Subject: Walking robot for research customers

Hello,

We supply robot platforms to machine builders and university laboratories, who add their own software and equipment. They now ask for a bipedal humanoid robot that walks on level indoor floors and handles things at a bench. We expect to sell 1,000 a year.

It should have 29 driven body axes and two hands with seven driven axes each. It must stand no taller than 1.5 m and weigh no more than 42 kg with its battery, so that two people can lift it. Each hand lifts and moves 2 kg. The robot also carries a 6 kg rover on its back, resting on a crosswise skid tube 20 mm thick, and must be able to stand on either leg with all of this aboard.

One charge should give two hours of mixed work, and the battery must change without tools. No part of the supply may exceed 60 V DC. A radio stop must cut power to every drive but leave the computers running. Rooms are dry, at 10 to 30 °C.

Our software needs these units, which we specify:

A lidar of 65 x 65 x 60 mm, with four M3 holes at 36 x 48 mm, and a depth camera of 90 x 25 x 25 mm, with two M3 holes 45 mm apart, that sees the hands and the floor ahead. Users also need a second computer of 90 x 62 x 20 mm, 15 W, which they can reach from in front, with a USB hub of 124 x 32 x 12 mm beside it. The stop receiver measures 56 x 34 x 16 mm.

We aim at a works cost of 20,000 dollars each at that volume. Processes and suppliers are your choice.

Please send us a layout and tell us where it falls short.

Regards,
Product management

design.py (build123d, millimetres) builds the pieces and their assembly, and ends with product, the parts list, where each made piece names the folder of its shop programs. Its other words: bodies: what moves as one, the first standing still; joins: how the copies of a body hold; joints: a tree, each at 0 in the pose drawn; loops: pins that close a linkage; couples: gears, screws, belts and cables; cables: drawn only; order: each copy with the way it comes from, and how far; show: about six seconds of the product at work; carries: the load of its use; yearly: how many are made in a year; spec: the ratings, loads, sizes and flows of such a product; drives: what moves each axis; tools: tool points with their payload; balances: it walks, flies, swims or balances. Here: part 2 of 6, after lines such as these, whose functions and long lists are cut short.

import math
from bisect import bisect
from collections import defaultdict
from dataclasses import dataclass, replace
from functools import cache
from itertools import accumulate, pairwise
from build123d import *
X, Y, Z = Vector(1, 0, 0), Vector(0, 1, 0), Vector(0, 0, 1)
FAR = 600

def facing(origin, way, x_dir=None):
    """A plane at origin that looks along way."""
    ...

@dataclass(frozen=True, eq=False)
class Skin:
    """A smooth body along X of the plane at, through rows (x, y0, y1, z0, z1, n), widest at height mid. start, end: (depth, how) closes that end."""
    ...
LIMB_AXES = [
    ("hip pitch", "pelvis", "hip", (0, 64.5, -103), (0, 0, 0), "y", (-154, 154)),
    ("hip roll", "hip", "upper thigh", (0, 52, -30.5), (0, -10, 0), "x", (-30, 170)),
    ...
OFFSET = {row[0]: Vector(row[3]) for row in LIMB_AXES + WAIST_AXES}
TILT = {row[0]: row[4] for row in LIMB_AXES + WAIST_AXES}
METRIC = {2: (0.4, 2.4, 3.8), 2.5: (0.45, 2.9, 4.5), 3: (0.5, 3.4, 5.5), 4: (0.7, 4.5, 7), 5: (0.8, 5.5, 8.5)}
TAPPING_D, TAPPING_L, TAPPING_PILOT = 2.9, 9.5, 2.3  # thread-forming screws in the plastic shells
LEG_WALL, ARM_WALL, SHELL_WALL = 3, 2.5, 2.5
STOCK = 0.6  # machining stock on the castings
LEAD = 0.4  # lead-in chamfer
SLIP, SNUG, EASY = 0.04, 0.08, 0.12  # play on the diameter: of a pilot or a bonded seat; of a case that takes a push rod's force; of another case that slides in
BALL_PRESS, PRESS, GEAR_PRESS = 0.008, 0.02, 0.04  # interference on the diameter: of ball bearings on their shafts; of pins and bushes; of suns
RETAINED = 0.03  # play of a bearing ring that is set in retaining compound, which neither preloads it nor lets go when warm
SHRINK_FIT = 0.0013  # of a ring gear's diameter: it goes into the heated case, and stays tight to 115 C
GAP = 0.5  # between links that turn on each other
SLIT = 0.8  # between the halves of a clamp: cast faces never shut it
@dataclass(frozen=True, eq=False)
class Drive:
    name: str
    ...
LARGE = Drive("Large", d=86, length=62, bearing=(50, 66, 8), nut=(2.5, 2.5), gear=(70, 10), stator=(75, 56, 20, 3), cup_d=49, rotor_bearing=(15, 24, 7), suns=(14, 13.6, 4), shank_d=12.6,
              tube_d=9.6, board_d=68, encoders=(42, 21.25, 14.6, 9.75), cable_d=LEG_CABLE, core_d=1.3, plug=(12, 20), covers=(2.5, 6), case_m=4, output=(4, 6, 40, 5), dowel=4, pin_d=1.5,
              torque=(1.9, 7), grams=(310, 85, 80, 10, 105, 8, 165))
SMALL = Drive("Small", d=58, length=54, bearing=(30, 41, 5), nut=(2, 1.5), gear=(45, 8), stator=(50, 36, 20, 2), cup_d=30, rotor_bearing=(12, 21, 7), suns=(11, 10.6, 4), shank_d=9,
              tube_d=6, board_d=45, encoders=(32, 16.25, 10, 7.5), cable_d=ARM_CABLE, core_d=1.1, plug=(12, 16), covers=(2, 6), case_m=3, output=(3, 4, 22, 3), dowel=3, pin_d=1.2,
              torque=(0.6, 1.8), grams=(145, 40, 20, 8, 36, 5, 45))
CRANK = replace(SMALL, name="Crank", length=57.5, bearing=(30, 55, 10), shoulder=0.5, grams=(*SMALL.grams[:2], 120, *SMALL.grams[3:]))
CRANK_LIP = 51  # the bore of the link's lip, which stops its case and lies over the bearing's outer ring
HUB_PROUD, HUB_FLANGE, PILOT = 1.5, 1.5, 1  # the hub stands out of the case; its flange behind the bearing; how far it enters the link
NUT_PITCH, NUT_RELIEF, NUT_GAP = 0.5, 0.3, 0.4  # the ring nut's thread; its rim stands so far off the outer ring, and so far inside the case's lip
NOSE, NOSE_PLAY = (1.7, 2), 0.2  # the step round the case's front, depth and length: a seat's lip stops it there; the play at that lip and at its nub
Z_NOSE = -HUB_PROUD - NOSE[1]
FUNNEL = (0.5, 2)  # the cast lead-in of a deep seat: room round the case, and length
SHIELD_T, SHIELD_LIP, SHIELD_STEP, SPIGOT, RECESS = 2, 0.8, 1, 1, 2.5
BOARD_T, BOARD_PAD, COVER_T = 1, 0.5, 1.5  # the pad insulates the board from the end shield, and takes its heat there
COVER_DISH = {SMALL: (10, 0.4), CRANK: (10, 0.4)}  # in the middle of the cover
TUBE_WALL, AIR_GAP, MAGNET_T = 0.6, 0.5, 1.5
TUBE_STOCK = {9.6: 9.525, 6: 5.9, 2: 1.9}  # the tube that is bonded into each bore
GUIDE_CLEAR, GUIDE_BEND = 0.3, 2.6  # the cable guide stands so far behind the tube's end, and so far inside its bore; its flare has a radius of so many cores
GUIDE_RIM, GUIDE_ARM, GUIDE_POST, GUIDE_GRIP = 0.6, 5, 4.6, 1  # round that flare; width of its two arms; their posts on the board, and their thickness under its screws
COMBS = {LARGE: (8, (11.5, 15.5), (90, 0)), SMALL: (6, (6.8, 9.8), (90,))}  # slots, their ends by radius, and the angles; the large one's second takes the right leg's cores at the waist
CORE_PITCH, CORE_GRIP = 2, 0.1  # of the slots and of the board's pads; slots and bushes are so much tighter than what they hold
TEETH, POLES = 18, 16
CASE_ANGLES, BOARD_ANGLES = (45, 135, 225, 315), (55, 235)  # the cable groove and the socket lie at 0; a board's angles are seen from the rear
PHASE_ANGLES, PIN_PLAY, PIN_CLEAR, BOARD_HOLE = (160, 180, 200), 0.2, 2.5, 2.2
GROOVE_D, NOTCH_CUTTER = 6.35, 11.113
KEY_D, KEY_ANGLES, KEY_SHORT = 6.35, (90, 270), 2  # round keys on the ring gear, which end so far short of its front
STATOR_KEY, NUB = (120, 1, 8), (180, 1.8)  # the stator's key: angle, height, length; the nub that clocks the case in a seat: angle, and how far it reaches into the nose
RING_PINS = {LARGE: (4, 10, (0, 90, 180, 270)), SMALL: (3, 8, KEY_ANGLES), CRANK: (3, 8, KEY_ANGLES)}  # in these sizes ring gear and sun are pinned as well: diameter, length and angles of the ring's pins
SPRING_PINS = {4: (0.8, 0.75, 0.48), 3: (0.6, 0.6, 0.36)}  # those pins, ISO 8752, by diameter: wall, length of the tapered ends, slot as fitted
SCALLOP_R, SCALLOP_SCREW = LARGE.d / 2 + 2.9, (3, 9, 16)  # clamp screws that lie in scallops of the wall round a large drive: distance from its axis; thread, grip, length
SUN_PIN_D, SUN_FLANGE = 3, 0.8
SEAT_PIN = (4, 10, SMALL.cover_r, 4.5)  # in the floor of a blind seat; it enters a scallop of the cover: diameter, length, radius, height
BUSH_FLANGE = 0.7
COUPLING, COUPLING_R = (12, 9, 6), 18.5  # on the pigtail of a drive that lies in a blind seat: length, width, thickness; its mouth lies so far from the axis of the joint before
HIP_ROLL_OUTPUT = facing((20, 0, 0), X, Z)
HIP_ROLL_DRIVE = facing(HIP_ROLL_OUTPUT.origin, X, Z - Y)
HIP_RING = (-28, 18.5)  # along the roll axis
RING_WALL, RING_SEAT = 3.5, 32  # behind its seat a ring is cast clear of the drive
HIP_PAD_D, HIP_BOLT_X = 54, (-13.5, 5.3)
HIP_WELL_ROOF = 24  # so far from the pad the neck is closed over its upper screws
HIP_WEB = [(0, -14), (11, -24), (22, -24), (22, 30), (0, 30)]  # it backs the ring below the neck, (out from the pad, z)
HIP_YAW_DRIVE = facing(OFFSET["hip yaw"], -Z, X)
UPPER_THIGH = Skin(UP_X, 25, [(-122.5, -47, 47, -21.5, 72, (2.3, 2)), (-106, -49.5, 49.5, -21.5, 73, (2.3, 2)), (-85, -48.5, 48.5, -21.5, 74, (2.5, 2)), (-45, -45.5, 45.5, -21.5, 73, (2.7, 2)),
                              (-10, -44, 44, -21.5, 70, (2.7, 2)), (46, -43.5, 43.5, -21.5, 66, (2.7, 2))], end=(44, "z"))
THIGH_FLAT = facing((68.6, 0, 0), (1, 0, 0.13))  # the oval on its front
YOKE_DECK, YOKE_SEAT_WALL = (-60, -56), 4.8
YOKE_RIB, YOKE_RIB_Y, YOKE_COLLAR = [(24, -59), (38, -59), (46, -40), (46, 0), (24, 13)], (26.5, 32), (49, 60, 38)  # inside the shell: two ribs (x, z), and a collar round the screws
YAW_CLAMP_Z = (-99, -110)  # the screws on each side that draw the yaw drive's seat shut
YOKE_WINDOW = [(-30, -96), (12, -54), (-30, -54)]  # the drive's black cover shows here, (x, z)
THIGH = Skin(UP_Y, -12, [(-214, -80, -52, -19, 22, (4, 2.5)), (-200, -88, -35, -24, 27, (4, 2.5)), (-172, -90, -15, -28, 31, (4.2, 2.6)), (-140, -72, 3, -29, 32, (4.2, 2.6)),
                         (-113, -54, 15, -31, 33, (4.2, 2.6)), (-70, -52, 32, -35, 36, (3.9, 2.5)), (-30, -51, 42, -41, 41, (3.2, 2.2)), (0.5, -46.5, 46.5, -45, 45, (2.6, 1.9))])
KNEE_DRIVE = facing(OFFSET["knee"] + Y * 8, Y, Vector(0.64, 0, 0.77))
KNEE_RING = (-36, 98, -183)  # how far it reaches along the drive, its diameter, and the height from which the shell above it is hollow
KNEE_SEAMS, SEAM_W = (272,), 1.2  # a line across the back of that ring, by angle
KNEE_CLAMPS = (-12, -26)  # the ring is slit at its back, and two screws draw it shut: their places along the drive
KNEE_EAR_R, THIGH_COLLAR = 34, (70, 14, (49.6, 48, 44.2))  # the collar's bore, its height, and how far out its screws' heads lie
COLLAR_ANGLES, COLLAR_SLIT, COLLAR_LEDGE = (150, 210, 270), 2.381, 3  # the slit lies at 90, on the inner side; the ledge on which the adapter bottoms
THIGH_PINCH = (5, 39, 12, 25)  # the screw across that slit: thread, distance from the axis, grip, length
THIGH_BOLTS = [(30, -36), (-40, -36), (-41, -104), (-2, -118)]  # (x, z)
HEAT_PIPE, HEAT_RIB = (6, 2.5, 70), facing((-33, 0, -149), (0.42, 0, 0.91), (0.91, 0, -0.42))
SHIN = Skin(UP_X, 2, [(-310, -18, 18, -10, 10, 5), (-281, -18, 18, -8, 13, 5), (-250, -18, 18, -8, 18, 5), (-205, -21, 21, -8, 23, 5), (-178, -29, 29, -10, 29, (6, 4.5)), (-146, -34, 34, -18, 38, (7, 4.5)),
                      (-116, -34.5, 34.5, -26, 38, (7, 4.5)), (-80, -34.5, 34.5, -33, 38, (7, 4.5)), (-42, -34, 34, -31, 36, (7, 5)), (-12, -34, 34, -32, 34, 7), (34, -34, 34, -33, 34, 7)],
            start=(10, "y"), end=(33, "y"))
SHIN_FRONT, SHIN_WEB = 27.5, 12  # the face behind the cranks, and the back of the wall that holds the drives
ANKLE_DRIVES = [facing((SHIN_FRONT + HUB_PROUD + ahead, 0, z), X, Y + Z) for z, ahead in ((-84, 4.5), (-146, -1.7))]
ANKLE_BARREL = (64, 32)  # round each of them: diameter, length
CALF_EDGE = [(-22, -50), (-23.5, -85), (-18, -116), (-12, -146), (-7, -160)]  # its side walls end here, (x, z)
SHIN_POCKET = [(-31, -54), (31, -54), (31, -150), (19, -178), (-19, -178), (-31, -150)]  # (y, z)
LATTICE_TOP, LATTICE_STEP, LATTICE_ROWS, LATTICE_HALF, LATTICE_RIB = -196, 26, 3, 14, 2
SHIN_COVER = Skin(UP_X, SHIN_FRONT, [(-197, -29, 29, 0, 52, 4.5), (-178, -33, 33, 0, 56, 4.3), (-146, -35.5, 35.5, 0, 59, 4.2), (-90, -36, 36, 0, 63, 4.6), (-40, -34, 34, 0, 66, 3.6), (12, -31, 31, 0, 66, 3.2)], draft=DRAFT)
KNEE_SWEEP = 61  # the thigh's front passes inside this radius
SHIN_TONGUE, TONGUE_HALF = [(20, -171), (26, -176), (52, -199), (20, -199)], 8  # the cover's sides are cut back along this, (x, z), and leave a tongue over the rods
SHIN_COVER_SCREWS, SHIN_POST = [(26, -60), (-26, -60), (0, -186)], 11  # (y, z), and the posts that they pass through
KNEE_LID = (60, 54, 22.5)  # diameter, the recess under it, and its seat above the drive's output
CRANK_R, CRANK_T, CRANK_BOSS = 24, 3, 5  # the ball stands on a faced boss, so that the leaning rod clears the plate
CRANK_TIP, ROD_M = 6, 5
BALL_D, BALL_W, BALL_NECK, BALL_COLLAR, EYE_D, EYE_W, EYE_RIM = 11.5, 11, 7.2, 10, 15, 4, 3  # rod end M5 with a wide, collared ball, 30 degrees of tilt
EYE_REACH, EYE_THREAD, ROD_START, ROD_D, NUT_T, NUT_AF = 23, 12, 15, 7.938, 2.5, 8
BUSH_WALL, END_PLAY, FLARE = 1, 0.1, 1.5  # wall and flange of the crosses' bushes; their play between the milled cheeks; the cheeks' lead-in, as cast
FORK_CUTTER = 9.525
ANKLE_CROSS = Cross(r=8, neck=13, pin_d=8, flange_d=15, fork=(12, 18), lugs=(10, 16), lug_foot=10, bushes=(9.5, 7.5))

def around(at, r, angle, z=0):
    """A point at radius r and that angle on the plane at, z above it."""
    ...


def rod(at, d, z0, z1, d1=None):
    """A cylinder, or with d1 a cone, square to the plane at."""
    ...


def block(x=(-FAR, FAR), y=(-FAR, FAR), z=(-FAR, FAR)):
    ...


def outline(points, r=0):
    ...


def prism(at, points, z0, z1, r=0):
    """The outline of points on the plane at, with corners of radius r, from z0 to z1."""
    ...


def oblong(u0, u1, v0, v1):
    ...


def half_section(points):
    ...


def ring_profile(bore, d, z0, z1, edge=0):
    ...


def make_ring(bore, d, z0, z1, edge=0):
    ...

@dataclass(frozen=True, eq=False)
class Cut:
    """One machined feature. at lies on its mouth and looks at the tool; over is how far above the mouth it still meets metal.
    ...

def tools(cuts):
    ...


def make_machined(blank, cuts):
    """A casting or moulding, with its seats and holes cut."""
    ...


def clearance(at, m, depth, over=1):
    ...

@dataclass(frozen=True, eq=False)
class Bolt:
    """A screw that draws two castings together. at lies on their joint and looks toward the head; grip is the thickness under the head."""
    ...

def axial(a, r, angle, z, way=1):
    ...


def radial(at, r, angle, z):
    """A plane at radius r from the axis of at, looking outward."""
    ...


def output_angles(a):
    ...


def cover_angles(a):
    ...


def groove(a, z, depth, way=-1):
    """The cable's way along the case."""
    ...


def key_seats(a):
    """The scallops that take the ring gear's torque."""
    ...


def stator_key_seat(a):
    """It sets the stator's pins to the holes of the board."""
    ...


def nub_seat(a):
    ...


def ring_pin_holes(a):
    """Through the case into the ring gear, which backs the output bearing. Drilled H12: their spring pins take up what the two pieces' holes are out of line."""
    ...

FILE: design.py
def housing_profile(a):
    r, seat, gear, stator = a.d / 2, (a.bearing[1] + RETAINED) / 2, a.gear[0] / 2, a.stator[0] / 2
    rear = [(r, Z_NOSE, 0.3), (r, a.z_case, LEAD), (stator, a.z_case, LEAD), (stator, a.z_stack), ((stator + gear) / 2, a.z_stack), ((stator + gear) / 2, a.z_web), (gear, a.z_web), (gear, a.z_gear)]
    if a.shoulder:
        return [(seat, Z_NOSE, 0.3), *rear, (gear - 0.75, a.z_gear), (gear - 0.75, a.z_flange), (seat, a.z_flange)]
    return [(seat - 2, -HUB_PROUD), (r - NOSE[0], -HUB_PROUD, LEAD), (r - NOSE[0], Z_NOSE), *rear, (seat, a.z_gear, 0.3), (seat, a.z_bearing), (seat - 2, a.z_bearing)]


def housing_cuts(a):
    cover = [Cut("tap", axial(a, a.cover_r, k, a.z_case, -1), a.cover_m, 2.5 * a.cover_m + 1) for k in cover_angles(a)]
    case = [Cut("tap", radial(Plane.XY, a.d / 2, k, a.z_screws), a.case_m, (a.d - a.gear[0]) / 2 + 2) for k in CASE_ANGLES]
    return [*cover, groove(a, a.z_case, a.stator[2] + 10), *key_seats(a), stator_key_seat(a), *([] if a.shoulder else [nub_seat(a)]), *ring_pin_holes(a), *case]


def hub_profile(a):
    """The link's pilot, the ring nut's thread, the bearing's seat and its flange."""
    r, pilot, flange, bore = (a.hub_d - RETAINED) / 2, (a.pilot_d - RETAINED) / 2, a.hub_d / 2 + 2, a.tube_d / 2
    return [(bore, 0, LEAD), (pilot, 0, 0.3), (pilot, -PILOT - 0.3), (r, -PILOT - 0.8), (r, a.z_flange), (flange, a.z_flange), (flange, a.z_hub), (bore, a.z_hub, LEAD)]


def hub_thread(a):
    """Its two ends; it runs out under the bearing."""
    return -PILOT - 0.3, a.z_bearing - 2 * NUT_PITCH


def nut_profile(a, bore):
    land, rim = (a.bearing[0] + a.bearing[1] - 1) / 4, a.bearing[1] / 2 - 2 - NUT_GAP
    return [(bore / 2, -HUB_PROUD), (rim, -HUB_PROUD), (rim, a.z_bearing + NUT_RELIEF), (land, a.z_bearing + NUT_RELIEF), (land, a.z_bearing), (bore / 2, a.z_bearing)]


def nut_cuts(a):
    r = (a.hub_d / 2 + a.bearing[1] / 2 - 2 - NUT_GAP) / 2
    return [Cut("drill", axial(a, r, k, -HUB_PROUD), a.nut[1], a.nut[0] + 0.5) for k in CASE_ANGLES]


def hub_cuts(a):
    m, _, circle, _ = a.output
    return [*(Cut("tap", axial(a, circle / 2, k, 0), m, 2 * METRIC[m][0] - a.z_hub) for k in output_angles(a)),
            *(Cut("ream", axial(a, circle / 2, k, 0), a.dowel, 1 - a.z_hub) for k in (0, 180))]


def rotor_profile(a):
    """A cup for the magnet ring, round the first gear stage, on a hollow shaft."""
    cup, journal, bore, front = (a.cup_d - SLIP) / 2, (a.rotor_bearing[0] + BALL_PRESS) / 2, a.shank_d / 2 - 1, a.z_stack + 1
    shank, web, end = a.shank_d / 2, a.z_cup - 2, a.z_board + GAP
    return [(cup - 1, front), (cup + 1, front), (cup + 1, a.z_stack), (cup, a.z_stack), (cup, web, LEAD), (journal + 1, web), (journal + 1, a.z_journal), (journal, a.z_journal),
            (journal, end, 0.3), (bore, end), (bore, a.z_cup - 3), (shank, a.z_cup - 3), (shank, a.z_cup, 0.3), (cup - 1, a.z_cup)]


def rotor_cuts(a):
    """For the sun's two driving pins."""
    return [Cut("drill", axial(a, a.rotor_bearing[0] / 2 + SUN_PIN_D, k, a.z_cup), SUN_PIN_D, 2.5) for k in KEY_ANGLES if a in RING_PINS]


def shield_profile(a):
    seat, front, spigot, step = (a.rotor_bearing[1] + RETAINED) / 2, a.z_case + SPIGOT, (a.stator[0] - SLIP) / 2, (a.cover_bore - EASY) / 2
    shoulder, recess = a.z_recess + SHIELD_LIP, a.board_r - 3
    return [(seat, a.z_journal, 0.3), (seat + 2, a.z_journal), (seat + 2, front), (spigot, front, 0.3), (spigot, a.z_case), (a.d / 2, a.z_case), (a.d / 2, a.z_cover), (step, a.z_cover),
            (step, a.z_land, 0.3), (recess, a.z_land), (recess, a.z_recess), (seat - 1, a.z_recess), (seat - 1, shoulder), (seat, shoulder)]


def shield_cuts(a):
    through = a.z_case + SPIGOT - a.z_land
    return [*(clearance(axial(a, a.cover_r, k, a.z_cover, -1), a.cover_m, SHIELD_T + SPIGOT) for k in cover_angles(a)), groove(a, a.z_cover, SHIELD_T + 0.3),
            *(Cut("drill", axial(a, a.coil_r, k, a.z_land, -1), a.pin_d + PIN_CLEAR, through + 0.5) for k in PHASE_ANGLES),
            *(Cut("tap", axial(a, a.board_r, -k, a.z_land, -1), 2, through + 0.8) for k in BOARD_ANGLES)]


def cover_profile(a):
    bore, floor = a.cover_bore / 2, COVER_T - a.length
    return [(bore, a.z_cover, 0.3), (a.d / 2, a.z_cover, 0.3), (a.d / 2, -a.length, a.d / 24), (0, -a.length), (0, floor), (bore, floor)]


def cover_grip(a):
    """Thickness of the cover under its screws."""
    return a.cover_m + 1 if a.cover_m > 2 else 3


def cover_cuts(a):
    """The notch lays the socket open, so that the drive is plugged in with its cover on."""
    height, seat = a.z_cover + a.length, a.z_cover - cover_grip(a)
    scallops = [Cut("plunge", axial(a, a.cover_r + 0.3, k, -a.length, -1), 6.35 if a.cover_m > 2 else 4.763, seat + a.length) for k in cover_angles(a)]
    holes = [clearance(axial(a, a.cover_r, k, a.z_cover), a.cover_m, cover_grip(a)) for k in cover_angles(a)]
    dish = [Cut("bore", axial(a, 0, 0, -a.length, -1), *COVER_DISH[a])] if a in COVER_DISH else []
    notch = Cut("slot", axial(a, a.d / 2, 0, a.z_cover), a.plug[1], height - COVER_T - 1, length=a.d - a.cover_bore + 2 * NOTCH_CUTTER, cutter=NOTCH_CUTTER)
    return [*scallops, groove(a, -a.length, COVER_T + 2), *dish, *holes, notch]


def tube_end(a):
    return a.z_board - BOARD_T - GAP - MAGNET_T


def make_turned(profile, cuts=()):
    with BuildPart() as piece:
        revolve(half_section(profile), Axis.Z)
        if cuts:
            add(tools(cuts), mode=Mode.SUBTRACT)
    return piece.part


def make_housing(a):
    return make_turned(housing_profile(a), housing_cuts(a))


def make_output_hub(a):
    return make_turned(hub_profile(a), hub_cuts(a))


def make_rotor_shaft(a):
    return make_turned(rotor_profile(a), rotor_cuts(a))


def make_end_shield(a):
    return make_turned(shield_profile(a), shield_cuts(a))


def make_drive_cover(a):
    return make_turned(cover_profile(a), cover_cuts(a))


def make_cable_tube(a):
    """Turns with the output, and brings its angle back to the board."""
    return make_ring(TUBE_STOCK[a.tube_d] - 2 * TUBE_WALL, TUBE_STOCK[a.tube_d], tube_end(a), -LEAD)


def make_ring_nut(a):
    """It clamps the output bearing's inner ring against the hub's flange, whatever the bearing's width; the link bears on the hub's face alone.

    Drawn up to 6 kN on the large hub and 3 kN on the others, with thread locker.
    """
    return make_turned(nut_profile(a, a.hub_d), nut_cuts(a))


def guide_bore(a):
    return TUBE_STOCK[a.tube_d] - 2 * (TUBE_WALL + GUIDE_CLEAR)


def guide_flare(a):
    """The radius at which the flare runs out into the guide's face."""
    return guide_bore(a) / 2 + GUIDE_BEND * a.core_d


def guide_levels(a):
    """Above the board: the guide's underside, the face on which the cores lie, and the top of its combs."""
    return GAP + MAGNET_T + GUIDE_CLEAR, a.headroom - a.core_d - 0.1, a.headroom - 0.1


def guide_fans(a):
    """For each comb, the outline of the plate that leads to it, and the plane whose x points along its slots."""
    slots, (start, end), angles = COMBS[a]
    half, root = ((slots + 1) * CORE_PITCH - a.core_d + CORE_GRIP) / 2, guide_flare(a) + 0.2
    return [([(0, -root), (start, -half), (end, -half), (end, half), (start, half), (0, root)], Plane.XY.rotated((0, 0, angle))) for angle in angles]


def make_cable_guide(a):
    """A bridge on the board's two screws, so it stands still. The cores leave the tube over its flare, and a comb grips each before its pad; the cover keeps them in."""
    (under, crown, top), (slots, (start, end), _), bend = guide_levels(a), COMBS[a], GUIDE_BEND * a.core_d
    flare, posts = guide_flare(a), [around(Plane.XY, a.board_r, k) for k in BOARD_ANGLES]
    with BuildPart() as guide:
        with BuildSketch(Plane.XY.offset(under)):
            Circle(flare + GUIDE_RIM)
            Rectangle(2 * a.board_r - GUIDE_ARM, GUIDE_ARM, rotation=BOARD_ANGLES[0])
            add([at * outline(points) for points, at in guide_fans(a)])
        extrude(amount=crown - under)
        with BuildSketch(Plane.XY.offset(under)):
            SlotCenterToCenter(2 * a.board_r, GUIDE_ARM, rotation=BOARD_ANGLES[0])
        extrude(amount=GUIDE_GRIP)
        with BuildSketch():
            with Locations(posts):
                Circle(GUIDE_POST / 2)
        extrude(amount=under)
        for _, at in guide_fans(a):
            with BuildSketch(at.offset(crown)):
                with Locations(((start + end) / 2, 0)), GridLocations(0, CORE_PITCH, 1, slots + 1):
                    Rectangle(end - start, CORE_PITCH - a.core_d + CORE_GRIP)
            extrude(amount=top - crown)
        with BuildSketch(Plane.XZ):
            with BuildLine():
                Polyline((flare, crown), (flare, crown + 0.05), (0, crown + 0.05), (0, crown - bend), (flare - bend, crown - bend))
                TangentArc((flare - bend, crown - bend), (flare, crown), tangent=(0, 1))
            make_face()
        revolve(axis=Axis.Z, mode=Mode.SUBTRACT)
        with Locations(posts):
            Cylinder(BOARD_HOLE / 2, 2 * top, mode=Mode.SUBTRACT)
    return guide.part


def make_grommet(hole_d, bore_d, top):
    """Bought: a flanged rubber bush, for a wall as thick as top. It is slit on one side, and goes round the cable after the plug has passed."""
    r, bore = hole_d / 2 + 0.05, bore_d / 2
    return make_turned([(bore, 0), (r, 0, 0.3), (r, top), (r + 1.2, top), (r + 1.2, top + BUSH_FLANGE), (bore, top + BUSH_FLANGE, LEAD)])


def make_cable_bush(a, cable_d):
    """It grips the cable in the link that is bolted to the output. From here to the guide's comb the cores lie slack, and twist inside the tube."""
    return make_grommet(a.way_d, cable_d - CORE_GRIP, a.output[3])


def make_coupling():
    """Bought: its mouth, at x = 0, takes the keyed plug of an arm's cable."""
    length, width, thick = COUPLING
    with BuildPart() as coupling:
        Box(length, width, thick, align=(Align.MIN, Align.CENTER, Align.CENTER))
        Box(length / 2, width - 1.6, thick - 1.6, align=(Align.MIN, Align.CENTER, Align.CENTER), mode=Mode.SUBTRACT)
    return coupling.part


def make_driver_board(a):
    with BuildPart() as board:
        with BuildSketch():
            Circle(a.board_d / 2)
            Circle(a.tube_d / 2 + 0.5, mode=Mode.SUBTRACT)
            with PolarLocations(a.board_r, len(BOARD_ANGLES), BOARD_ANGLES[0]):
                Circle(BOARD_HOLE / 2, mode=Mode.SUBTRACT)
            with Locations([around(Plane.XY, a.coil_r, k) for k in PHASE_ANGLES]):
                Circle((a.pin_d + PIN_PLAY) / 2, mode=Mode.SUBTRACT)
        extrude(amount=BOARD_T)
    return board.part


def make_board_pad(a):
    """It covers the whole land of the end shield."""
    with BuildPart() as pad:
        with BuildSketch():
            Circle(a.cover_bore / 2 - 0.2)
            Circle(a.board_r - 3.2, mode=Mode.SUBTRACT)
            with PolarLocations(a.board_r, len(BOARD_ANGLES), BOARD_ANGLES[0]):
                Circle(BOARD_HOLE / 2, mode=Mode.SUBTRACT)
            with Locations([around(Plane.XY, a.coil_r, k) for k in PHASE_ANGLES]):
                Circle(a.pin_d / 2 + 0.5, mode=Mode.SUBTRACT)
        extrude(amount=BOARD_PAD)
    return pad.part


def make_stator(a):
    """Bought: the keyed stack with one coil on each of its teeth, and three pins that pass the end shield and are soldered into the board."""
    d, bore, stack, wind = a.stator
    key = stator_key_seat(a)
    with BuildPart() as stator:
        add(rod(key.at, KEY_D - SLIP, GAP - key.depth, GAP - key.depth + STATOR_KEY[2]) - rod(Plane.XY, d - 1, -FAR, 0))
        revolve(half_section(ring_profile(bore, d - SLIP, a.z_stack - stack, a.z_stack, 0.3)), Axis.Z)
        with BuildSketch(Plane.XY.offset(a.z_stack + wind)):
            with PolarLocations(a.coil_r, TEETH):
                Rectangle((d - bore) / 2 - 3, math.pi * bore / TEETH - 0.6)
        extrude(amount=-stack - 2 * wind)
        add([rod(axial(a, a.coil_r, k, 0), a.pin_d, a.z_board - BOARD_T - 1, a.z_stack - stack) for k in PHASE_ANGLES])
    return stator.part


def make_magnet_ring(a):
    """Bought: a steel ring with its magnets."""
    r, stack = a.stator[1] / 2 - AIR_GAP, a.stator[2]
    with BuildPart() as ring:
        with BuildSketch(Plane.XY.offset(a.z_stack)):
            Circle(r)
            Circle(a.cup_d / 2, mode=Mode.SUBTRACT)
            with PolarLocations(r, POLES):
                Rectangle(2, 0.8, mode=Mode.SUBTRACT)
        extrude(amount=-stack)
        chamfer(ring.faces().sort_by(Axis.Z)[-1].inner_wires()[0].edges(), 0.3)
    return ring.part


def first_ring(a):
    """Outside and bore of the first stage's ring gear, which lies inside the rotor."""
    return a.cup_d - 3, a.cup_d - 6


def make_ring_gears(a):
    """Bought, with sun and carrier, and made to order for these seats: the rings of both planetary stages. Teeth are"""
    r, bore, (nose, nose_bore), end = (a.gear[0] + round(SHRINK_FIT * a.gear[0], 2)) / 2, a.bearing[1] / 2 - 1.5, first_ring(a), a.z_cup + GAP
    with BuildPart() as rings:
        add([rod(seat.at, KEY_D - SLIP, GAP - seat.depth, 0) for seat in key_seats(a)])
        add(rod(Plane.XY, a.gear[0] - 1, a.z_web, a.z_gear), mode=Mode.SUBTRACT)
        revolve(half_section([(bore, a.z_gear), (r, a.z_gear, 0.3), (r, a.z_web), (nose / 2, a.z_web), (nose / 2, end), (nose_bore / 2, end), (nose_bore / 2, a.z_web + 1), (bore, a.z_web + 1)]), Axis.Z)
        for hole in ring_pin_holes(a):
            add(rod(hole.at, RING_PINS[a][0], -RING_PINS[a][1] - 0.6, 0), mode=Mode.SUBTRACT)
    return rings.part


def make_ring_pin(a):
    """Bought: a slotted spring pin, as fitted. Its slot looks round the ring, in the line of the torque."""
    d, length, _ = RING_PINS[a]
    r, (wall, taper, slot) = d / 2, SPRING_PINS[d]
    with BuildPart() as pin:
        revolve(half_section([(r - wall, 0), (r - wall / 2, 0), (r, taper), (r, length - taper), (r - wall / 2, length), (r - wall, length)]), Axis.Z)
        add(block((-slot / 2, slot / 2), (-d, 0)), mode=Mode.SUBTRACT)
    return pin.part


def make_sun(a):
    bore, r, top, shank = a.gear_bore / 2, a.suns[0] / 2, a.z_stack - GAP, (a.shank_d + GEAR_PRESS) / 2
    with BuildPart() as sun:
        revolve(half_section([(bore, top), (r, top), (r, a.z_cup), (shank, a.z_cup), (shank, a.z_cup - 2.8, 0.2), (bore, a.z_cup - 2.8)]), Axis.Z)
        if holes := rotor_cuts(a):
            revolve(half_section(ring_profile(a.suns[0] - 1, a.rotor_bearing[0] + 2 * SUN_PIN_D + 4, a.z_cup, a.z_cup + SUN_FLANGE)), Axis.Z)
            add([rod(hole.at, SUN_PIN_D - SLIP, -2, 0) for hole in holes])
    return sun.part


def make_carrier(a):
    """The planets of both stages on their carriers, with two pins for the hub; the longer one clocks and drives the link."""
    bore, (first, second, planets), plate, play = a.gear_bore / 2, a.suns, a.z_hub - 1, 0.2
    inner, outer = first_ring(a)[1] / 2 - play, a.bearing[1] / 2 - 1.5 - play
    with BuildPart() as carrier:
        revolve(half_section([(bore, a.z_hub), (a.hub_d / 2 + 2, a.z_hub), (a.hub_d / 2 + 2, plate), (second / 2, plate), (second / 2, a.z_web + 0.5), (inner - 1, a.z_web + 0.5),
                              (inner - 1, a.z_stack), (bore, a.z_stack)]), Axis.Z)
        for sun, ring, z0, z1 in ((second / 2 + 2 * play, outer, a.z_web + 1.3, plate), (first / 2 + play, inner, a.z_cup + 1, a.z_stack)):
            with BuildSketch(Plane.XY.offset(z0)):
                with PolarLocations((ring + sun) / 2, planets):
                    Circle((ring - sun) / 2)
            extrude(amount=z1 - z0)
        add([rod(axial(a, a.output[2] / 2, k, 0), a.dowel + PRESS, a.z_hub, top) for k, top in ((0, a.output[3] - GAP), (180, -3))])
    return carrier.part


def make_bearing_ring(sizes, z_front, outer):
    """One ring of a bought bearing."""
    bore, d, width = sizes
    mean = (bore + d) / 2
    return make_ring(*((mean + 0.1, d) if outer else (bore, mean - 0.1)), z_front - width, z_front, 0.3)


def make_rotor_target(a):
    """Bought: a rim with as many poles as the motor, on an aluminium disc. Its field dies out within a few mm, well outside the output's chip."""
    return make_ring(a.rotor_bearing[0] + SLIP, a.encoders[0], a.z_board + GAP, a.z_board + GAP + MAGNET_T)


def make_output_target(a):
    """Bought: two poles."""
    return make_ring(a.tube_d, a.encoders[2], tube_end(a), tube_end(a) + MAGNET_T)


# ======================================================================== Where a link meets a drive; at is the drive's place on that link


def output_pad(a, at, d=None):
    """The plate of a link that is bolted to the output, as cast."""
    return rod(at, d or a.hub_d + 6, -PILOT, a.output[3])


def output_cuts(a, at):
    """Pilot, cable hole, screw holes and dowel hole, all cut from the drive's side."""
    m, _, circle, thick = a.output
    face = lambda r, angle: Plane(around(at, r, angle), x_dir=at.x_dir, z_dir=-at.z_dir)
    return [Cut("bore", face(0, 0).offset(PILOT), a.pilot_d, PILOT, over=0.5, lead=0.3), Cut("drill", face(0, 0), a.way_d, thick + 0.2),
            *(clearance(face(circle / 2, k), m, thick - 0.3) for k in output_angles(a)), Cut("drill", face(circle / 2, 0), a.dowel + 0.1, thick + 0.2)]


def case_core(a, at, z0, z1):
    """The seat for the case, as cast."""
    return rod(at, a.d - 2 * STOCK, z0, z1)


def case_seat(a, at, z_mouth, z_end, play=EASY, lead=0):
    """The seat for the case, bored from z_mouth toward z_end."""
    mouth = at.offset(z_mouth)
    return Cut("bore", mouth if z_mouth > z_end else mouth.reverse(), a.d + play, abs(z_mouth - z_end), over=0.5, lead=lead)


def lipped_core(a, at, z0, z1):
    """A seat as cast, with the lip that stops the drive and the nub that clocks it."""
    if a.shoulder:
        return case_core(a, at, z0, Z_NOSE - STOCK) + rod(at, CRANK_LIP, Z_NOSE - STOCK, z1)
    nub = rod(Plane(at.location * nub_seat(a).at.location), KEY_D - 2 * NOSE_PLAY, -FAR, FAR)
    return case_core(a, at, z0, Z_NOSE - STOCK) + (rod(at, a.d - 2 * (NOSE[0] - NOSE_PLAY), Z_NOSE - STOCK, z1) - nub)


def funnelled_core(a, at, z_mouth):
    """The same where the mouth lies too deep for a chamfer mill, with its lead-in cast and the way to it cleared."""
    clear = a.d + 2 * FUNNEL[0]
    return lipped_core(a, at, z_mouth, -HUB_PROUD).fuse(rod(at, clear, z_mouth, z_mouth + FUNNEL[1], a.d - 2 * STOCK), rod(at, clear, -FAR, z_mouth)).clean()


def lipped_seat(a, at, z_mouth, play=EASY, lead=0):
    """Bored from behind, up to the lip. The drive slides in nose first."""
    return case_seat(a, at, z_mouth, Z_NOSE, play, lead)


def blind_core(at, depth, *openings):
    """A seat as cast, on whose floor a small drive's cover bears. In its middle, and in these regions, it goes on to depth."""
    return case_core(SMALL, at, STOCK - SMALL.length, FAR).fuse(rod(at, SMALL.d - 12, -depth, -40), *(case_core(SMALL, at, -depth, -40) & region for region in openings)).clean()


def seat_pin_hole(at, angle):
    d, length, r, height = SEAT_PIN
    return Cut("ream", hub_face(at.offset(-SMALL.length), r, angle), d - PRESS, length - height + 0.3, over=0.2)


def blind_seat(at, z_mouth):
    """Bored down to the floor, in which the cable's way is opened out to the wall."""
    return [case_seat(SMALL, at, z_mouth, -SMALL.length, lead=LEAD), Cut("drill", hub_face(at.offset(-SMALL.length), SMALL.d / 2 - 3, 0), 6, 2, over=0.2)]


def hub_face(at, r, angle):
    return Plane(around(at, r, angle), x_dir=at.x_dir, z_dir=at.z_dir)


def case_screws(a, at, wall, angles):
    """Where the heads of the radial screws lie, in a wall of that thickness."""
    return [radial(at, a.d / 2 + wall - 0.3, k, a.z_screws) for k in angles]


def case_holes(a, at, wall, angles):
    return [Cut("sunk", head, a.case_m, wall + 0.5, over=1.5) for head in case_screws(a, at, wall, angles)]


# ======================================================================== Split rings of hip and shoulder; the axis is x and the halves part across y


def clamp_r(a, m):
    """How far from a drive's axis the screws lie that draw its split seat shut."""
    return a.d / 2 + METRIC[m][2] / 2 + 0.9


def ring_bolts(a, places):
    m = a.case_m
    return [Bolt(facing((x, 0, way * clamp_r(a, m)), Y), m, m + 2, 4 * m) for x in places for way in (1, -1)]


def ring_core(a, span, back=-FAR):
    step = span[1] - RING_SEAT
    return rod(Plane.YZ, a.d - 2 * STOCK, step, FAR) + rod(Plane.YZ, a.d + 0.6, back, step)


def whole_ring(a, span, wall, closed):
    """closed gives it a back."""
    r, (x0, x1) = a.d / 2 + wall, span
    outside = Solid.revolve(half_section([(0, x0), (r, x0, 1.5 * wall if closed else 1), (r, x1, 1), (0, x1)]), 360, Axis.Z)
    return Plane((0, 0, 0), x_dir=Z, z_dir=X) * outside - ring_core(a, span, x0 + wall if closed else -FAR)


def ring_cap_casting(a, span, bolts, wall=RING_WALL, closed=False):
    with BuildPart() as cap:
        add([whole_ring(a, span, wall, closed), *(bolt.lug() for bolt in bolts)])
        add([block(y=(-FAR, SLIT)), *(bolt.head_room() for bolt in bolts)], mode=Mode.SUBTRACT)
    return cap.part


def neck_room(a, pad):
    return rod(pad, a.output[2] + METRIC[a.output[0]][2] + 1, a.output[3], FAR)


def neck_wells(a, pad):
    """In a solid neck: a well for each screw's head and one for the bush, and a slot in which the cable turns to the rear. The upper two wells run out as open grooves."""
    m, _, circle, thick = a.output
    d = METRIC[m][2] + 0.8
    wells = [rod(hub_face(pad, circle / 2, k), d, thick, FAR) for k in output_angles(a)]
    wells += [prism(hub_face(pad, circle / 2, k), oblong(0, d, -d / 2, d / 2), HIP_WELL_ROOF, FAR) for k in (output_angles(a)[0], output_angles(a)[-1])]
    return [*wells, rod(pad, a.way_d + 3.5, thick, FAR), prism(pad, oblong(-d / 2, d / 2, -circle / 2, 0), thick, FAR)]


def cradle_casting(a, span, pad, pad_d, bolts, rooms, wall=RING_WALL, closed=False, webs=()):
    """The inner half of a ring, on a neck that ends in the pad for the drive before it. rooms: what is hollow in that neck."""
    outer, base, top = a.d / 2 + wall, pad.origin.Y + a.output[3], pad.origin.Z + pad_d / 2
    slope = [(base - 1, top + 1), (base + 3, top + 1), (0, outer + 0.5), (0, -outer), (base - 1, -outer)]
    with BuildPart() as cradle:
        add(whole_ring(a, span, wall, closed) & block(y=(-FAR, 0)))
        add([output_pad(a, pad, pad_d), (rod(pad, pad_d, 0, FAR) & prism(Plane.YZ, slope, -FAR, span[1])) - ring_core(a, span), *(web - ring_core(a, span) for web in webs)])
        add(rooms, mode=Mode.SUBTRACT)
        add([bolt.boss(-base if bolt.at.origin.Z > 0 else None) for bolt in bolts])
    return cradle.part


# ======================================================================== Hip

HIP_BOLTS = ring_bolts(LARGE, HIP_BOLT_X)
HIP_PAD = facing((Rot(0, -TILT["hip roll"][1], 0) * Pos(-OFFSET["hip roll"])).position, Y, Z)  # the pitch drive's output

def hip_cradle_casting():
    """Its neck is solid, so that the seat runs round to the upper screws, and these pull on the ring itself."""
    web = prism(Plane.YZ, [(HIP_PAD.origin.Y + out, z) for out, z in HIP_WEB], HIP_RING[0] + 1, HIP_RING[1] - 1)
    return cradle_casting(LARGE, HIP_RING, HIP_PAD, HIP_PAD_D, HIP_BOLTS, neck_wells(LARGE, HIP_PAD), webs=[web])


def cap_key(a, output, wall):
    """The screw in the crown of a cap that keeps the drive from turning."""
    return case_holes(a, facing(output.origin, X, Y), wall, (0,))


HIP_SEAT = case_seat(LARGE, HIP_ROLL_DRIVE, -HUB_PROUD, -HUB_PROUD - RING_SEAT - GAP, play=0)
HIP_CRADLE_CUTS = [HIP_SEAT, *output_cuts(LARGE, HIP_PAD), *(bolt.thread() for bolt in HIP_BOLTS)]
HIP_CAP_CUTS = [HIP_SEAT, *(bolt.hole() for bolt in HIP_BOLTS), *cap_key(LARGE, HIP_ROLL_OUTPUT, RING_WALL)]


def make_hip_cradle():
    return make_machined(hip_cradle_casting(), HIP_CRADLE_CUTS)


def hip_cap_casting():
    return ring_cap_casting(LARGE, HIP_RING, HIP_BOLTS)


def make_hip_cap():
    return make_machined(hip_cap_casting(), HIP_CAP_CUTS)


# ======================================================================== Upper thigh

YOKE_BOLTS = [Bolt(facing((UPPER_THIGH.mid + SLIT + STOCK, y, z), -X), 4, 3.4, 12) for y, z in ((38, -53), (39, -33), (-38, -53), (-38, -45))]
YAW_CLAMPS = [Bolt(facing((UPPER_THIGH.mid, way * SCALLOP_R, z), -X, Y * way), *SCALLOP_SCREW) for z in YAW_CLAMP_Z for way in (1, -1)]
YAW_SEAT = case_seat(LARGE, HIP_YAW_DRIVE, -HUB_PROUD, -36, play=0)
YAW_SEAT_TOP = OFFSET["hip yaw"].Z + 35
YAW_KEYS = (135, 225)  # the screws through the yoke that set the drive's height and angle


def yaw_room():
    return [case_core(LARGE, HIP_YAW_DRIVE, -35, 20), rod(HIP_YAW_DRIVE, LARGE.d + 0.6, OFFSET["hip yaw"].Z - YOKE_DECK[0], -35)]


def hip_notch():
    """In the inner flank: the pitch drive's rim dips into it at the end of the inward roll"""
    inward = next(row[-1][0] for row in LIMB_AXES if row[0] == "hip roll")
    return rod(Plane(Rot(-inward, 0, 0) * HIP_PAD.location), LARGE.d + 2 * GAP, -16, GAP - HUB_PROUD)


def hip_yoke_casting():
    """The plate on the roll output, and the rear half of the seat for the yaw drive."""
    back, (bore, d, front) = HIP_ROLL_OUTPUT.origin.X - PILOT, YOKE_COLLAR
    with BuildPart() as yoke:
        add(UPPER_THIGH.body(side=-1), clean=False)
        add([bolt.pad(1, bolt.grip - 1) for bolt in YOKE_BOLTS], clean=False)
        add([block(x=(-FAR, back), z=(YOKE_DECK[1], FAR)), prism(Plane.XZ, YOKE_WINDOW, -FAR, FAR), *yaw_room()], mode=Mode.SUBTRACT, clean=False)
        add([hip_notch(), *(bolt.head_room() for bolt in YOKE_BOLTS), *(bolt.scallop() for bolt in YAW_CLAMPS)], mode=Mode.SUBTRACT, clean=False)
        low, high = YOKE_BOLTS[2:]  # these two heads lie in one slot
        add(prism(low.seat, oblong(0, high.at.origin.Z - low.at.origin.Z, -3.5, 3.5), 0, FAR), mode=Mode.SUBTRACT, clean=False)
        collar = rod(Plane.YZ, d, back + 5, front) + block((back + 5, front), (-d / 2, d / 2), (-d / 2, 0))
        add([collar - rod(Plane.YZ, bore, back, front), *(prism(Plane.XZ, YOKE_RIB, *sorted(way * y for y in YOKE_RIB_Y)) for way in (1, -1))], clean=False)
    return yoke.part


HIP_YOKE_CUTS = [YAW_SEAT, *output_cuts(LARGE, HIP_ROLL_OUTPUT), *(bolt.spot_face(1) for bolt in YOKE_BOLTS), *(bolt.hole() for bolt in YOKE_BOLTS + YAW_CLAMPS),
                 *case_holes(LARGE, HIP_YAW_DRIVE, YOKE_SEAT_WALL, YAW_KEYS)]


def make_hip_yoke():
    return make_machined(hip_yoke_casting(), HIP_YOKE_CUTS)


def hip_shell_casting():
    """The front of the upper thigh: it covers the roll output and clamps the yaw drive. It meets the yoke on four faced pads, and is slit from it elsewhere."""
    with BuildPart() as shell:
        add(UPPER_THIGH.body(side=1), clean=False)
        room = UPPER_THIGH.body(LEG_WALL, 1).cut(block(z=(-FAR, YAW_SEAT_TOP)), block(y=(-FAR, -37), z=(-FAR, -26)), *(part for bolt in YOKE_BOLTS for part in bolt.tied_boss(Y * bolt.at.origin.Y)))
        add(room, mode=Mode.SUBTRACT, clean=False)
        add(block(x=(-FAR, UPPER_THIGH.mid + SLIT)), mode=Mode.SUBTRACT, clean=False)
        add([bolt.pad(-1, SLIT) for bolt in YOKE_BOLTS], clean=False)
        add([*yaw_room(), hip_notch(), rod(THIGH_FLAT, 100, 0, 10)], mode=Mode.SUBTRACT, clean=False)
    return shell.part


HIP_SHELL_CUTS = [YAW_SEAT, *(bolt.spot_face(-1) for bolt in YOKE_BOLTS), *(bolt.thread() for bolt in YOKE_BOLTS + YAW_CLAMPS)]


def make_hip_shell():
    return make_machined(hip_shell_casting(), HIP_SHELL_CUTS)


# ======================================================================== Thigh and upper arm: a shell that carries the next drive, its inner cover, and the adapter in its collar


@dataclass(frozen=True, eq=False)
class Limb:
    skin: Skin
    a: Drive
    wall: float
    drive: Plane  # the drive in its lower end
    ring: tuple
    ear_r: float  # the next link's ear, for which the outer side is sunk
    ear_sweep: list  # and what that link sweeps beside it, (z, x) from the joint
    collar: tuple
    pinch: tuple
    places: list  # the cover's screws, (x, z)
    screw_angles: tuple
    crook: Plane = None  # the front is cut back to this
    rib: Plane = None  # the heat pipe lies along this
    seams: tuple = ()
    clamps: tuple = ()  # screws across a slit in the ring

    top = facing((0, 0, 0), -Z, X)  # the output that it hangs on
    seam = property(lambda limb: limb.skin.mid - 0.5)
    depth = property(lambda limb: limb.collar[1])
    bolts = property(lambda limb: [Bolt(facing((x, limb.seam, z), -Y), 3, 4, 10) for x, z in limb.places])
    collar_screws = property(lambda limb: [radial(limb.top, r, k, limb.depth / 2) for r, k in zip(limb.collar[2], COLLAR_ANGLES)])
    pinch_bolt = property(lambda limb: Bolt(facing((0, -limb.pinch[1], -limb.depth / 2), -X, -Y), limb.pinch[0], *limb.pinch[2:]))
    ring_bolts = property(lambda limb: [Bolt(facing(limb.drive.origin + Vector(-SCALLOP_R, y, 0), Z, -X), *SCALLOP_SCREW) for y in limb.clamps])

    def sunk(self, more=0.0):
        """What the next link takes from the outer side and from the front."""
        at = facing(self.drive.origin - Y * (HUB_PROUD + more), Y, Z)
        sweep = outline(self.ear_sweep)
        grown = Face(sweep.outer_wire().offset_2d(more, Kind.INTERSECTION)) if more else sweep
        return [rod(at, 2 * (self.ear_r + 2 + more), 0, 60), Solid.extrude(at * grown, Y * 60), *self.crook_cut(more)]

    def crook_cut(self, more=0.0):
        return [prism(self.crook, oblong(-18 - more, 60, -50, 50), -more, 40)] if self.crook else []

    def collar_core(self):
        bore, low = self.collar[0], -self.depth - COLLAR_LEDGE - 1
        ledge = block(y=(self.seam, FAR), z=(-FAR, STOCK - self.depth)) - rod(Plane.XY, bore - 2 * COLLAR_LEDGE, -FAR, 0)
        return rod(Plane.XY, bore - 2 * STOCK, low, FAR) - ledge

    def drive_core(self):
        return lipped_core(self.a, self.drive, -FAR, 1)

    def cable_way(self):
        return prism(self.drive, oblong(0, self.ring[1] / 2 + 1, -3.5, 3.5), -FAR, self.seam - self.drive.origin.Y + 5)

    def shell_casting(self):
        keep = [block(z=(-self.depth, FAR)), block(y=(self.seam, FAR), z=(-self.depth - COLLAR_LEDGE, FAR)), block(z=(-FAR, self.ring[2])), *self.sunk(self.wall), rod(self.drive, self.ring[1] + 1, -2 * HUB_PROUD, FAR)]
        keep += [part for bolt in self.bolts for part in bolt.tied_boss(X if bolt.at.origin.X > -10 else -X)]
        keep += [prism(self.rib, oblong(-4, 4, 0, 60), -12, HEAT_PIPE[2] + 2)] if self.rib else []
        with BuildPart() as shell:
            add(self.skin.body().cut(block(y=(-FAR, self.seam), z=(-FAR, -self.depth)), *self.sunk()), clean=False)
            add(self.skin.body(self.wall).cut(*keep), mode=Mode.SUBTRACT, clean=False)
            add(rod(self.drive, self.ring[1], self.ring[0], -HUB_PROUD).cut(*(rod(hub_face(self.drive, self.ring[1] / 2, k), SEAM_W, -FAR, 0) for k in self.seams)), clean=False)
            add([self.drive_core(), self.collar_core(), self.cable_way(), *(bolt.scallop() for bolt in (self.pinch_bolt, *self.ring_bolts))], mode=Mode.SUBTRACT, clean=False)
        return shell.part

    def ring_cuts(self):
        """The slit in the ring's back, and the holes across it."""
        reach, d, _ = self.ring
        back = facing(self.drive.origin + Vector(-d / 2, (reach - HUB_PROUD) / 2, 0), -X, Y)
        slit = Cut("slot", back, COLLAR_SLIT, (d - self.a.d) / 2 + NOSE[0] + 0.2, length=2 * COLLAR_SLIT - reach, cutter=COLLAR_SLIT)
        return [slit, *(cut for bolt in self.ring_bolts for cut in (bolt.hole(), bolt.thread()))] if self.clamps else []

    @property
    def shell_cuts(self):
        a, (bore, depth, heads), (top, _, _, inner, *_) = self.a, self.collar, self.skin.rows[-1]
        slit = Cut("slot", facing((0, inner, (top - depth) / 2), -Y, Z), COLLAR_SLIT, -inner - bore / 2 + 0.2, length=top + depth + 2 * COLLAR_SLIT + 1, cutter=COLLAR_SLIT)
        return [Cut("bore", Plane.XY.offset(top), bore, top + depth, over=0.2, lead=LEAD), lipped_seat(a, self.drive, self.ring[0], lead=LEAD), slit, self.pinch_bolt.hole(), self.pinch_bolt.thread(),
                *self.ring_cuts(), *(bolt.thread() for bolt in self.bolts), *case_holes(a, self.drive, (self.ring[1] - a.d) / 2, self.screw_angles),
                *(Cut("sunk", at, a.case_m, max(heads) - bore / 2 + 0.5, over=2.5) for at in self.collar_screws)]

    def cover_casting(self):
        ends = [block(y=(self.seam, FAR)), block(z=(-self.depth - 0.7, FAR)), block(z=(-FAR, self.drive.origin.Z - 0.45 * self.ring[1] / 2)), rod(self.drive, self.ring[1] + 0.6, -FAR, 0)]
        with BuildPart() as cover:
            add(self.skin.body().cut(*ends, *self.crook_cut()), clean=False)
            tubes = [rod(bolt.at, bolt.boss_d + 2.5, -2, FAR) for bolt in self.bolts]
            add(self.skin.body(self.wall).cut(*tubes, *self.crook_cut(self.wall)), mode=Mode.SUBTRACT, clean=False)
            add([bolt.head_room() for bolt in self.bolts], mode=Mode.SUBTRACT, clean=False)
        return cover.part

    @property
    def cover_cuts(self):
        return [bolt.hole() for bolt in self.bolts]

    def adapter_profile(self):
        a, r = self.a, (self.collar[0] - SLIP) / 2
        pilot, well = a.pilot_d / 2, a.output[2] / 2 + METRIC[a.output[0]][2] / 2 + 0.5
        return [(a.way_d / 2, 0), (pilot, 0), (pilot, -PILOT, 0.3), (r, -PILOT, LEAD), (r, self.depth, LEAD), (well, self.depth, LEAD), (well, a.output[3]), (a.way_d / 2, a.output[3], LEAD)]

    def adapter_cuts(self):
        """It has a thread on each side, and so fits left and right."""
        through = self.collar[0] / 2 - self.a.output[2] / 2 - METRIC[self.a.output[0]][2] / 2 + 1
        return [*output_cuts(self.a, Plane.XY)[2:], *(Cut("tap", radial(Plane.XY, self.collar[0] / 2, k, self.depth / 2), self.a.case_m, through) for k in (90, *COLLAR_ANGLES))]


THIGH_LINK = Limb(THIGH, LARGE, LEG_WALL, KNEE_DRIVE, KNEE_RING, KNEE_EAR_R, [(0, 36), (100, 26), (100, -90), (-90, -90), (-90, 30), (-45, 42)], THIGH_COLLAR, THIGH_PINCH, THIGH_BOLTS, (135, 315),
                  rib=HEAT_RIB, seams=KNEE_SEAMS, clamps=KNEE_CLAMPS)


def make_limb_shell(limb):
    return make_machined(limb.shell_casting(), limb.shell_cuts)


def make_limb_cover(limb):
    return make_machined(limb.cover_casting(), limb.cover_cuts)


def make_adapter(limb):
    return make_turned(limb.adapter_profile(), limb.adapter_cuts())


def make_heat_pipe():
    """Bought: flattened, and bonded to a rib that runs from the knee's seat."""
    width, thick, length = HEAT_PIPE
    with BuildPart() as pipe:
        with BuildSketch():
            SlotOverall(width, thick)
        extrude(amount=length)
    return pipe.part


# ======================================================================== Ears and their lids


def lid_profile(lid):
    d, recess, _ = lid
    spigot = (recess + 2 - SLIP) / 2
    return [(0, 3), (d / 2 - 3, 3), (d / 2 - 0.3, 1.2), (d / 2 - 0.3, 0), (spigot, 0), (spigot, -2.5, 0.3), (spigot - 1.5, -2.5), (spigot - 1.5, 1.5), (0, 1.5)]


def make_lid(lid):
    return make_turned(lid_profile(lid))


def ear_recess(a, at, lid):
    return rod(at, lid[1], a.output[3], 60)


def lid_cuts(at, lid):
    d, recess, height = lid
    return [Cut("bore", at.offset(height + 3), d, 3, over=3), Cut("bore", at.offset(height), recess + 2, 3, over=0.2)]


# ======================================================================== Shin

KNEE_OUTPUT = facing(Y * (KNEE_DRIVE.origin.Y - OFFSET["knee"].Y), Y, -Z)
ANKLE = OFFSET["ankle pitch"]
SHIN_FORK_ROOT = ANKLE.Z + ANKLE_CROSS.r + 8
SHIN_COVER_SEATS = [facing((SHIN_FRONT - 3.5, y, z), -X) for y, z in SHIN_COVER_SCREWS]
SHIN_COVER_MOUTHS = [facing((SHIN_FRONT + SHIN_POST, y, z), X) for y, z in SHIN_COVER_SCREWS]


def pin_hole(cross, at, way):
    """Through both cheeks, or both lugs, from that side."""
    outer = (cross.fork if way.Y else cross.lugs)[1]
    return Cut("ream", facing(at + way * outer, way), cross.pin_d - PRESS, 2 * outer + 1)


def lattice():
    """The pockets between the ribs behind the lower shin."""
    pockets, half, rib = [], LATTICE_HALF, LATTICE_RIB
    for row in range(LATTICE_ROWS):
        top = LATTICE_TOP - row * LATTICE_STEP
        low, middle = top - LATTICE_STEP + rib, top - (LATTICE_STEP - rib) / 2
        floor = 19 - 5 * row
        shapes = [[(way * half, top - rib), (way * half, low + rib), (way * (rib + 0.5), middle)] for way in (1, -1)]
        shapes += [[(way * rib / 2, z), (way * (half - rib), z), (way * rib / 2, middle + up * rib)] for way in (1, -1) for z, up in ((top, 1), (low, -1))]
        pockets += [prism(Plane.YZ, points, -40, floor - 3, r=1) for points in shapes]
    return pockets


def ankle_barrels():
    d, length = ANKLE_BARREL
    return [rod(at, d, -HUB_PROUD - length, -HUB_PROUD) for at in ANKLE_DRIVES]


def calf_pockets():
    """Down to the mouth of each barrel, and beside the barrels down to the web."""
    (d, length), between = ANKLE_BARREL, sum(at.origin.Z for at in ANKLE_DRIVES) / 2
    with BuildSketch(Plane.YZ.offset(SHIN_WEB)) as beside:
        add(outline(SHIN_POCKET, 5))
        with Locations([(0, at.origin.Z) for at in ANKLE_DRIVES]):
            Circle(d / 2, mode=Mode.SUBTRACT)
    spandrels = [face.fillet_2d(1.5, [v for v in face.vertices() if min(abs((Vector(v) - at.origin).cross(X).length - d / 2) for at in ANKLE_DRIVES) < 0.01])
               for face in beside.faces() if face.center().Z > ANKLE_DRIVES[1].origin.Z]
    steps = [prism(Plane.YZ, SHIN_POCKET, -60, at.origin.X - HUB_PROUD - length, r=5) & block(z=(between, end)) for at, end in zip(ANKLE_DRIVES, (FAR, -FAR))]
    return [*steps, *(Solid.extrude(face, -X * 60) for face in spandrels)]


def crank_room():
    """In the front, for the lower crank."""
    return rod(ANKLE_DRIVES[1], 2 * (CRANK_R + CRANK_TIP + 1), -HUB_PROUD, 20)


def shin_hollows():
    """What opens to the rear: the room for the knee, the strap beside it, the calf and the drives' seats."""
    ear, r = KNEE_OUTPUT.origin.Y - PILOT, KNEE_RING[1] / 2 + 2
    knee = [rod(facing((0, ear, 0), -Y), 2 * r, 0, 60), block(y=(-FAR, ear), z=(-42, FAR)), block(x=(-FAR, 0), y=(-FAR, ear), z=(-r, FAR)), block(x=(-FAR, -18), y=(-FAR, ear), z=(-58, 0))]
    strap = block(x=(-60, 22), y=(KNEE_OUTPUT.origin.Y + LARGE.output[3], 29), z=(-58, -22))
    seats = [funnelled_core(CRANK, at, -HUB_PROUD - ANKLE_BARREL[1]) for at in ANKLE_DRIVES]
    flanks = [prism(Plane.XZ, [*CALF_EDGE, (-FAR, CALF_EDGE[-1][1]), (-FAR, CALF_EDGE[0][1])], *sorted((way * 22, way * 40))) for way in (1, -1)]
    return [*knee, strap, *flanks, *calf_pockets(), *seats, *(rod(seat, 6.5, 0, 90) for seat in SHIN_COVER_SEATS)]


def shin_casting():
    half, low = ANKLE_CROSS.fork[0] - STOCK, SHIN.rows[0][0]
    side = [(half, SHIN_FORK_ROOT), (half, low + FLARE), (half + 2 * FLARE, low - FLARE)]
    fork = prism(Plane.YZ, side + [(-y, z) for y, z in side[::-1]], -FAR, FAR)
    with BuildPart() as shin:
        add(SHIN.body(), clean=False)
        add([fork, block(x=(SHIN_FRONT, FAR), z=(-FAR, -40))], mode=Mode.SUBTRACT, clean=False)
        add(ankle_barrels()[0] & block(x=(SHIN_FRONT - 1, FAR)), clean=False)
        for hollow in (*shin_hollows(), crank_room(), ear_recess(LARGE, KNEE_OUTPUT, KNEE_LID)):
            add(hollow, mode=Mode.SUBTRACT, clean=False)
        add(lattice(), mode=Mode.SUBTRACT, clean=False)
        add([rod(at, 6.4, -SHIN_POST - 2, 0) for at in SHIN_COVER_MOUTHS], clean=False)
    return shin.part


SHIN_WALL, ANKLE_ANGLES = 5.3, (135, 315)
SHIN_FORK = Cut("slot", facing(ANKLE + Vector(-10, 0, -3), -X, -Z), 2 * ANKLE_CROSS.fork[0], 24, length=36, cutter=FORK_CUTTER)
SHIN_CUTS = [*(lipped_seat(CRANK, at, -HUB_PROUD - ANKLE_BARREL[1], SNUG) for at in ANKLE_DRIVES[::-1]), SHIN_FORK, *output_cuts(LARGE, KNEE_OUTPUT), *lid_cuts(KNEE_OUTPUT, KNEE_LID),
             *(hole for at in ANKLE_DRIVES for hole in case_holes(CRANK, at, SHIN_WALL, ANKLE_ANGLES)),
             pin_hole(ANKLE_CROSS, ANKLE, Y), *(clearance(at, 3, SHIN_POST + 3.5) for at in SHIN_COVER_MOUTHS)]


def make_shin():
    return make_machined(shin_casting(), SHIN_CUTS)


def screw_boss(at):
    """A moulded boss for a thread-forming screw, growing from its mouth at along the draft, and cored down to the wall."""
    return rod(at, 6.2, 0, 100, 6.2 + 200 * math.tan(math.radians(0.6))) - rod(at, TAPPING_PILOT + 0.1, -0.1, 40, TAPPING_PILOT - 0.7)


def shin_cover_openings():
    return [rod(Plane.XZ, 2 * KNEE_SWEEP, -FAR, FAR), *(prism(Plane.XZ, SHIN_TONGUE, *sorted((way * TONGUE_HALF, way * FAR))) for way in (1, -1))]


def make_shin_cover():
    with BuildPart() as cover:
        add(SHIN_COVER.body(side=1), clean=False)
        add(SHIN_COVER.body(SHELL_WALL, 1).cut(*(screw_boss(at) for at in SHIN_COVER_MOUTHS)), mode=Mode.SUBTRACT, clean=False)
        add(shin_cover_openings(), mode=Mode.SUBTRACT, clean=False)
    return cover.part


# ======================================================================== Cranks, rods and crosses

CRANK_BALL = Vector(CRANK_R, 0, CRANK_BOSS + BALL_W / 2)


def crank_casting():
    with BuildPart() as crank:
        with BuildSketch(Plane.XY.offset(-PILOT)):
            Circle(SMALL.hub_d / 2 + 2)
            with Locations((CRANK_R, 0)):
                Circle(CRANK_TIP)
            Polygon((7.8, -15.1), (CRANK_R + 2.7, -5.3), (CRANK_R + 2.7, 5.3), (7.8, 15.1), align=None)
        extrude(amount=CRANK_T + PILOT)
        chamfer(crank.faces().sort_by(Axis.Z)[-1].edges(), 1.5)
        add(rod(Plane((CRANK_R, 0, 0)), BALL_COLLAR + 1, 0, CRANK_BOSS + STOCK))
    return crank.part


CRANK_SEATS = [axial(SMALL, SMALL.output[2] / 2, k, CRANK_T) for k in output_angles(SMALL)]
CRANK_CUTS = [output_cuts(SMALL, Plane.XY)[0], Cut("bore", axial(SMALL, CRANK_R, 0, CRANK_BOSS + STOCK), BALL_COLLAR + 3, STOCK), *(Cut("sunk", seat, 3, CRANK_T + 0.5) for seat in CRANK_SEATS),
              Cut("drill", axial(SMALL, SMALL.output[2] / 2, 0, CRANK_T), SMALL.dowel + 0.1, CRANK_T + 0.5), Cut("tap", axial(SMALL, CRANK_R, 0, CRANK_BOSS), ROD_M, CRANK_BOSS + PILOT + 1.7)]


def make_crank():
    return make_machined(crank_casting(), CRANK_CUTS)


def make_rod_eye():
    """Bought, with its ball: the ball's bore is z, the stud points along x."""
    with BuildPart() as eye:
        side = [(0, EYE_W / 2), (BALL_D / 2 - 0.3, EYE_W / 2), (EYE_D / 2, EYE_RIM / 2)]
        revolve(half_section([*side, *((r, -z) for r, z in side[::-1])]), Axis.Z)
        add([rod(Plane.YZ, EYE_RIM, EYE_D / 2 - 1, EYE_REACH - EYE_THREAD, ROD_M), rod(Plane.YZ, ROD_M, EYE_REACH - EYE_THREAD, EYE_REACH)])
        Sphere(BALL_D / 2 + 0.03, mode=Mode.SUBTRACT)
    return eye.part


def make_rod_ball():
    with BuildPart() as ball:
        Sphere(BALL_D / 2)
        side = [(BALL_NECK / 2, BALL_W / 2 - 0.8), (BALL_COLLAR / 2, BALL_W / 2 - 0.5), (BALL_COLLAR / 2, BALL_W / 2), (0, BALL_W / 2)]
        revolve(half_section([*side, *((r, -z) for r, z in side[::-1])]), Axis.Z)
        Cylinder((ROD_M + SLIP) / 2, BALL_D + 1, mode=Mode.SUBTRACT)
    return ball.part


def make_thin_nut():
    with BuildPart() as nut:
        with BuildSketch():
            RegularPolygon(NUT_AF / 2, 6, major_radius=False)
            Circle(ROD_M / 2, mode=Mode.SUBTRACT)
        extrude(amount=NUT_T)
    return nut.part


def rod_cuts(length):
    return [Cut("tap", facing((0, 0, z), Z * way), ROD_M, EYE_REACH - ROD_START + 1.5) for z, way in ((ROD_START, -1), (length - ROD_START, 1))]


def make_push_rod(length):
    """length: from ball to ball."""
    with BuildPart() as push_rod:
        add(rod(Plane.XY, ROD_D, ROD_START, length - ROD_START))
        add(tools(rod_cuts(length)), mode=Mode.SUBTRACT)
    return push_rod.part


CROSS_DROP = OFFSET["ankle roll"].Z


def eye_ends(c):
    """The faced ends of the pitch eye, then of the roll eye."""
    return [facing(middle + axis * (way * half), axis * way) for middle, axis, half in zip((Vector(), Z * CROSS_DROP), (Y, X), c.halves) for way in (1, -1)]


def cross_casting(c):
    (pitch, roll), neck = (half + STOCK for half in c.halves), (-c.neck / 2, c.neck / 2)
    with BuildPart() as cross:
        add([rod(Plane.XZ, 2 * c.r, -pitch, pitch), rod(facing((0, 0, CROSS_DROP), X), 2 * c.r, -roll, roll)])
        add(block(neck, neck, (CROSS_DROP, 0)))
    return cross.part


def cross_cuts(c):
    ends = eye_ends(c)
    return [*(Cut("bore", at.offset(STOCK), 2 * c.r + 1, STOCK) for at in ends), *(Cut("chamfer", at, c.bush_d, 0, lead=LEAD) for at in ends),
            *(Cut("ream", at, c.bush_d, 2 * half + 1) for at, half in zip(ends[::2], c.halves))]


def make_cross(c):
    return make_machined(cross_casting(c), cross_cuts(c))


def make_bush(c, length):
    """Bought: pressed in up to its flange, which takes the side load. z = 0 is the end of the eye."""
    bore, r, flange = (c.pin_d + SLIP) / 2, (c.bush_d + PRESS) / 2, c.flange_d / 2
    return make_turned([(bore, BUSH_WALL, 0.3), (flange, BUSH_WALL), (flange, 0), (r, 0), (r, BUSH_WALL - length, 0.3), (bore, BUSH_WALL - length)])


def make_pin(d, length):
    return make_turned([(0, 0), (d / 2, 0, d / 10), (d / 2, length, d / 10), (0, length)])


def flared_cheek(at, r, inner, outer):
    """A round cheek on the axis of at, as cast: its inner edge leads the cross in."""
    return rod(at, 2 * (r - FLARE), inner - STOCK, inner - STOCK + FLARE, 2 * r) + rod(at, 2 * r, inner - STOCK + FLARE, outer)
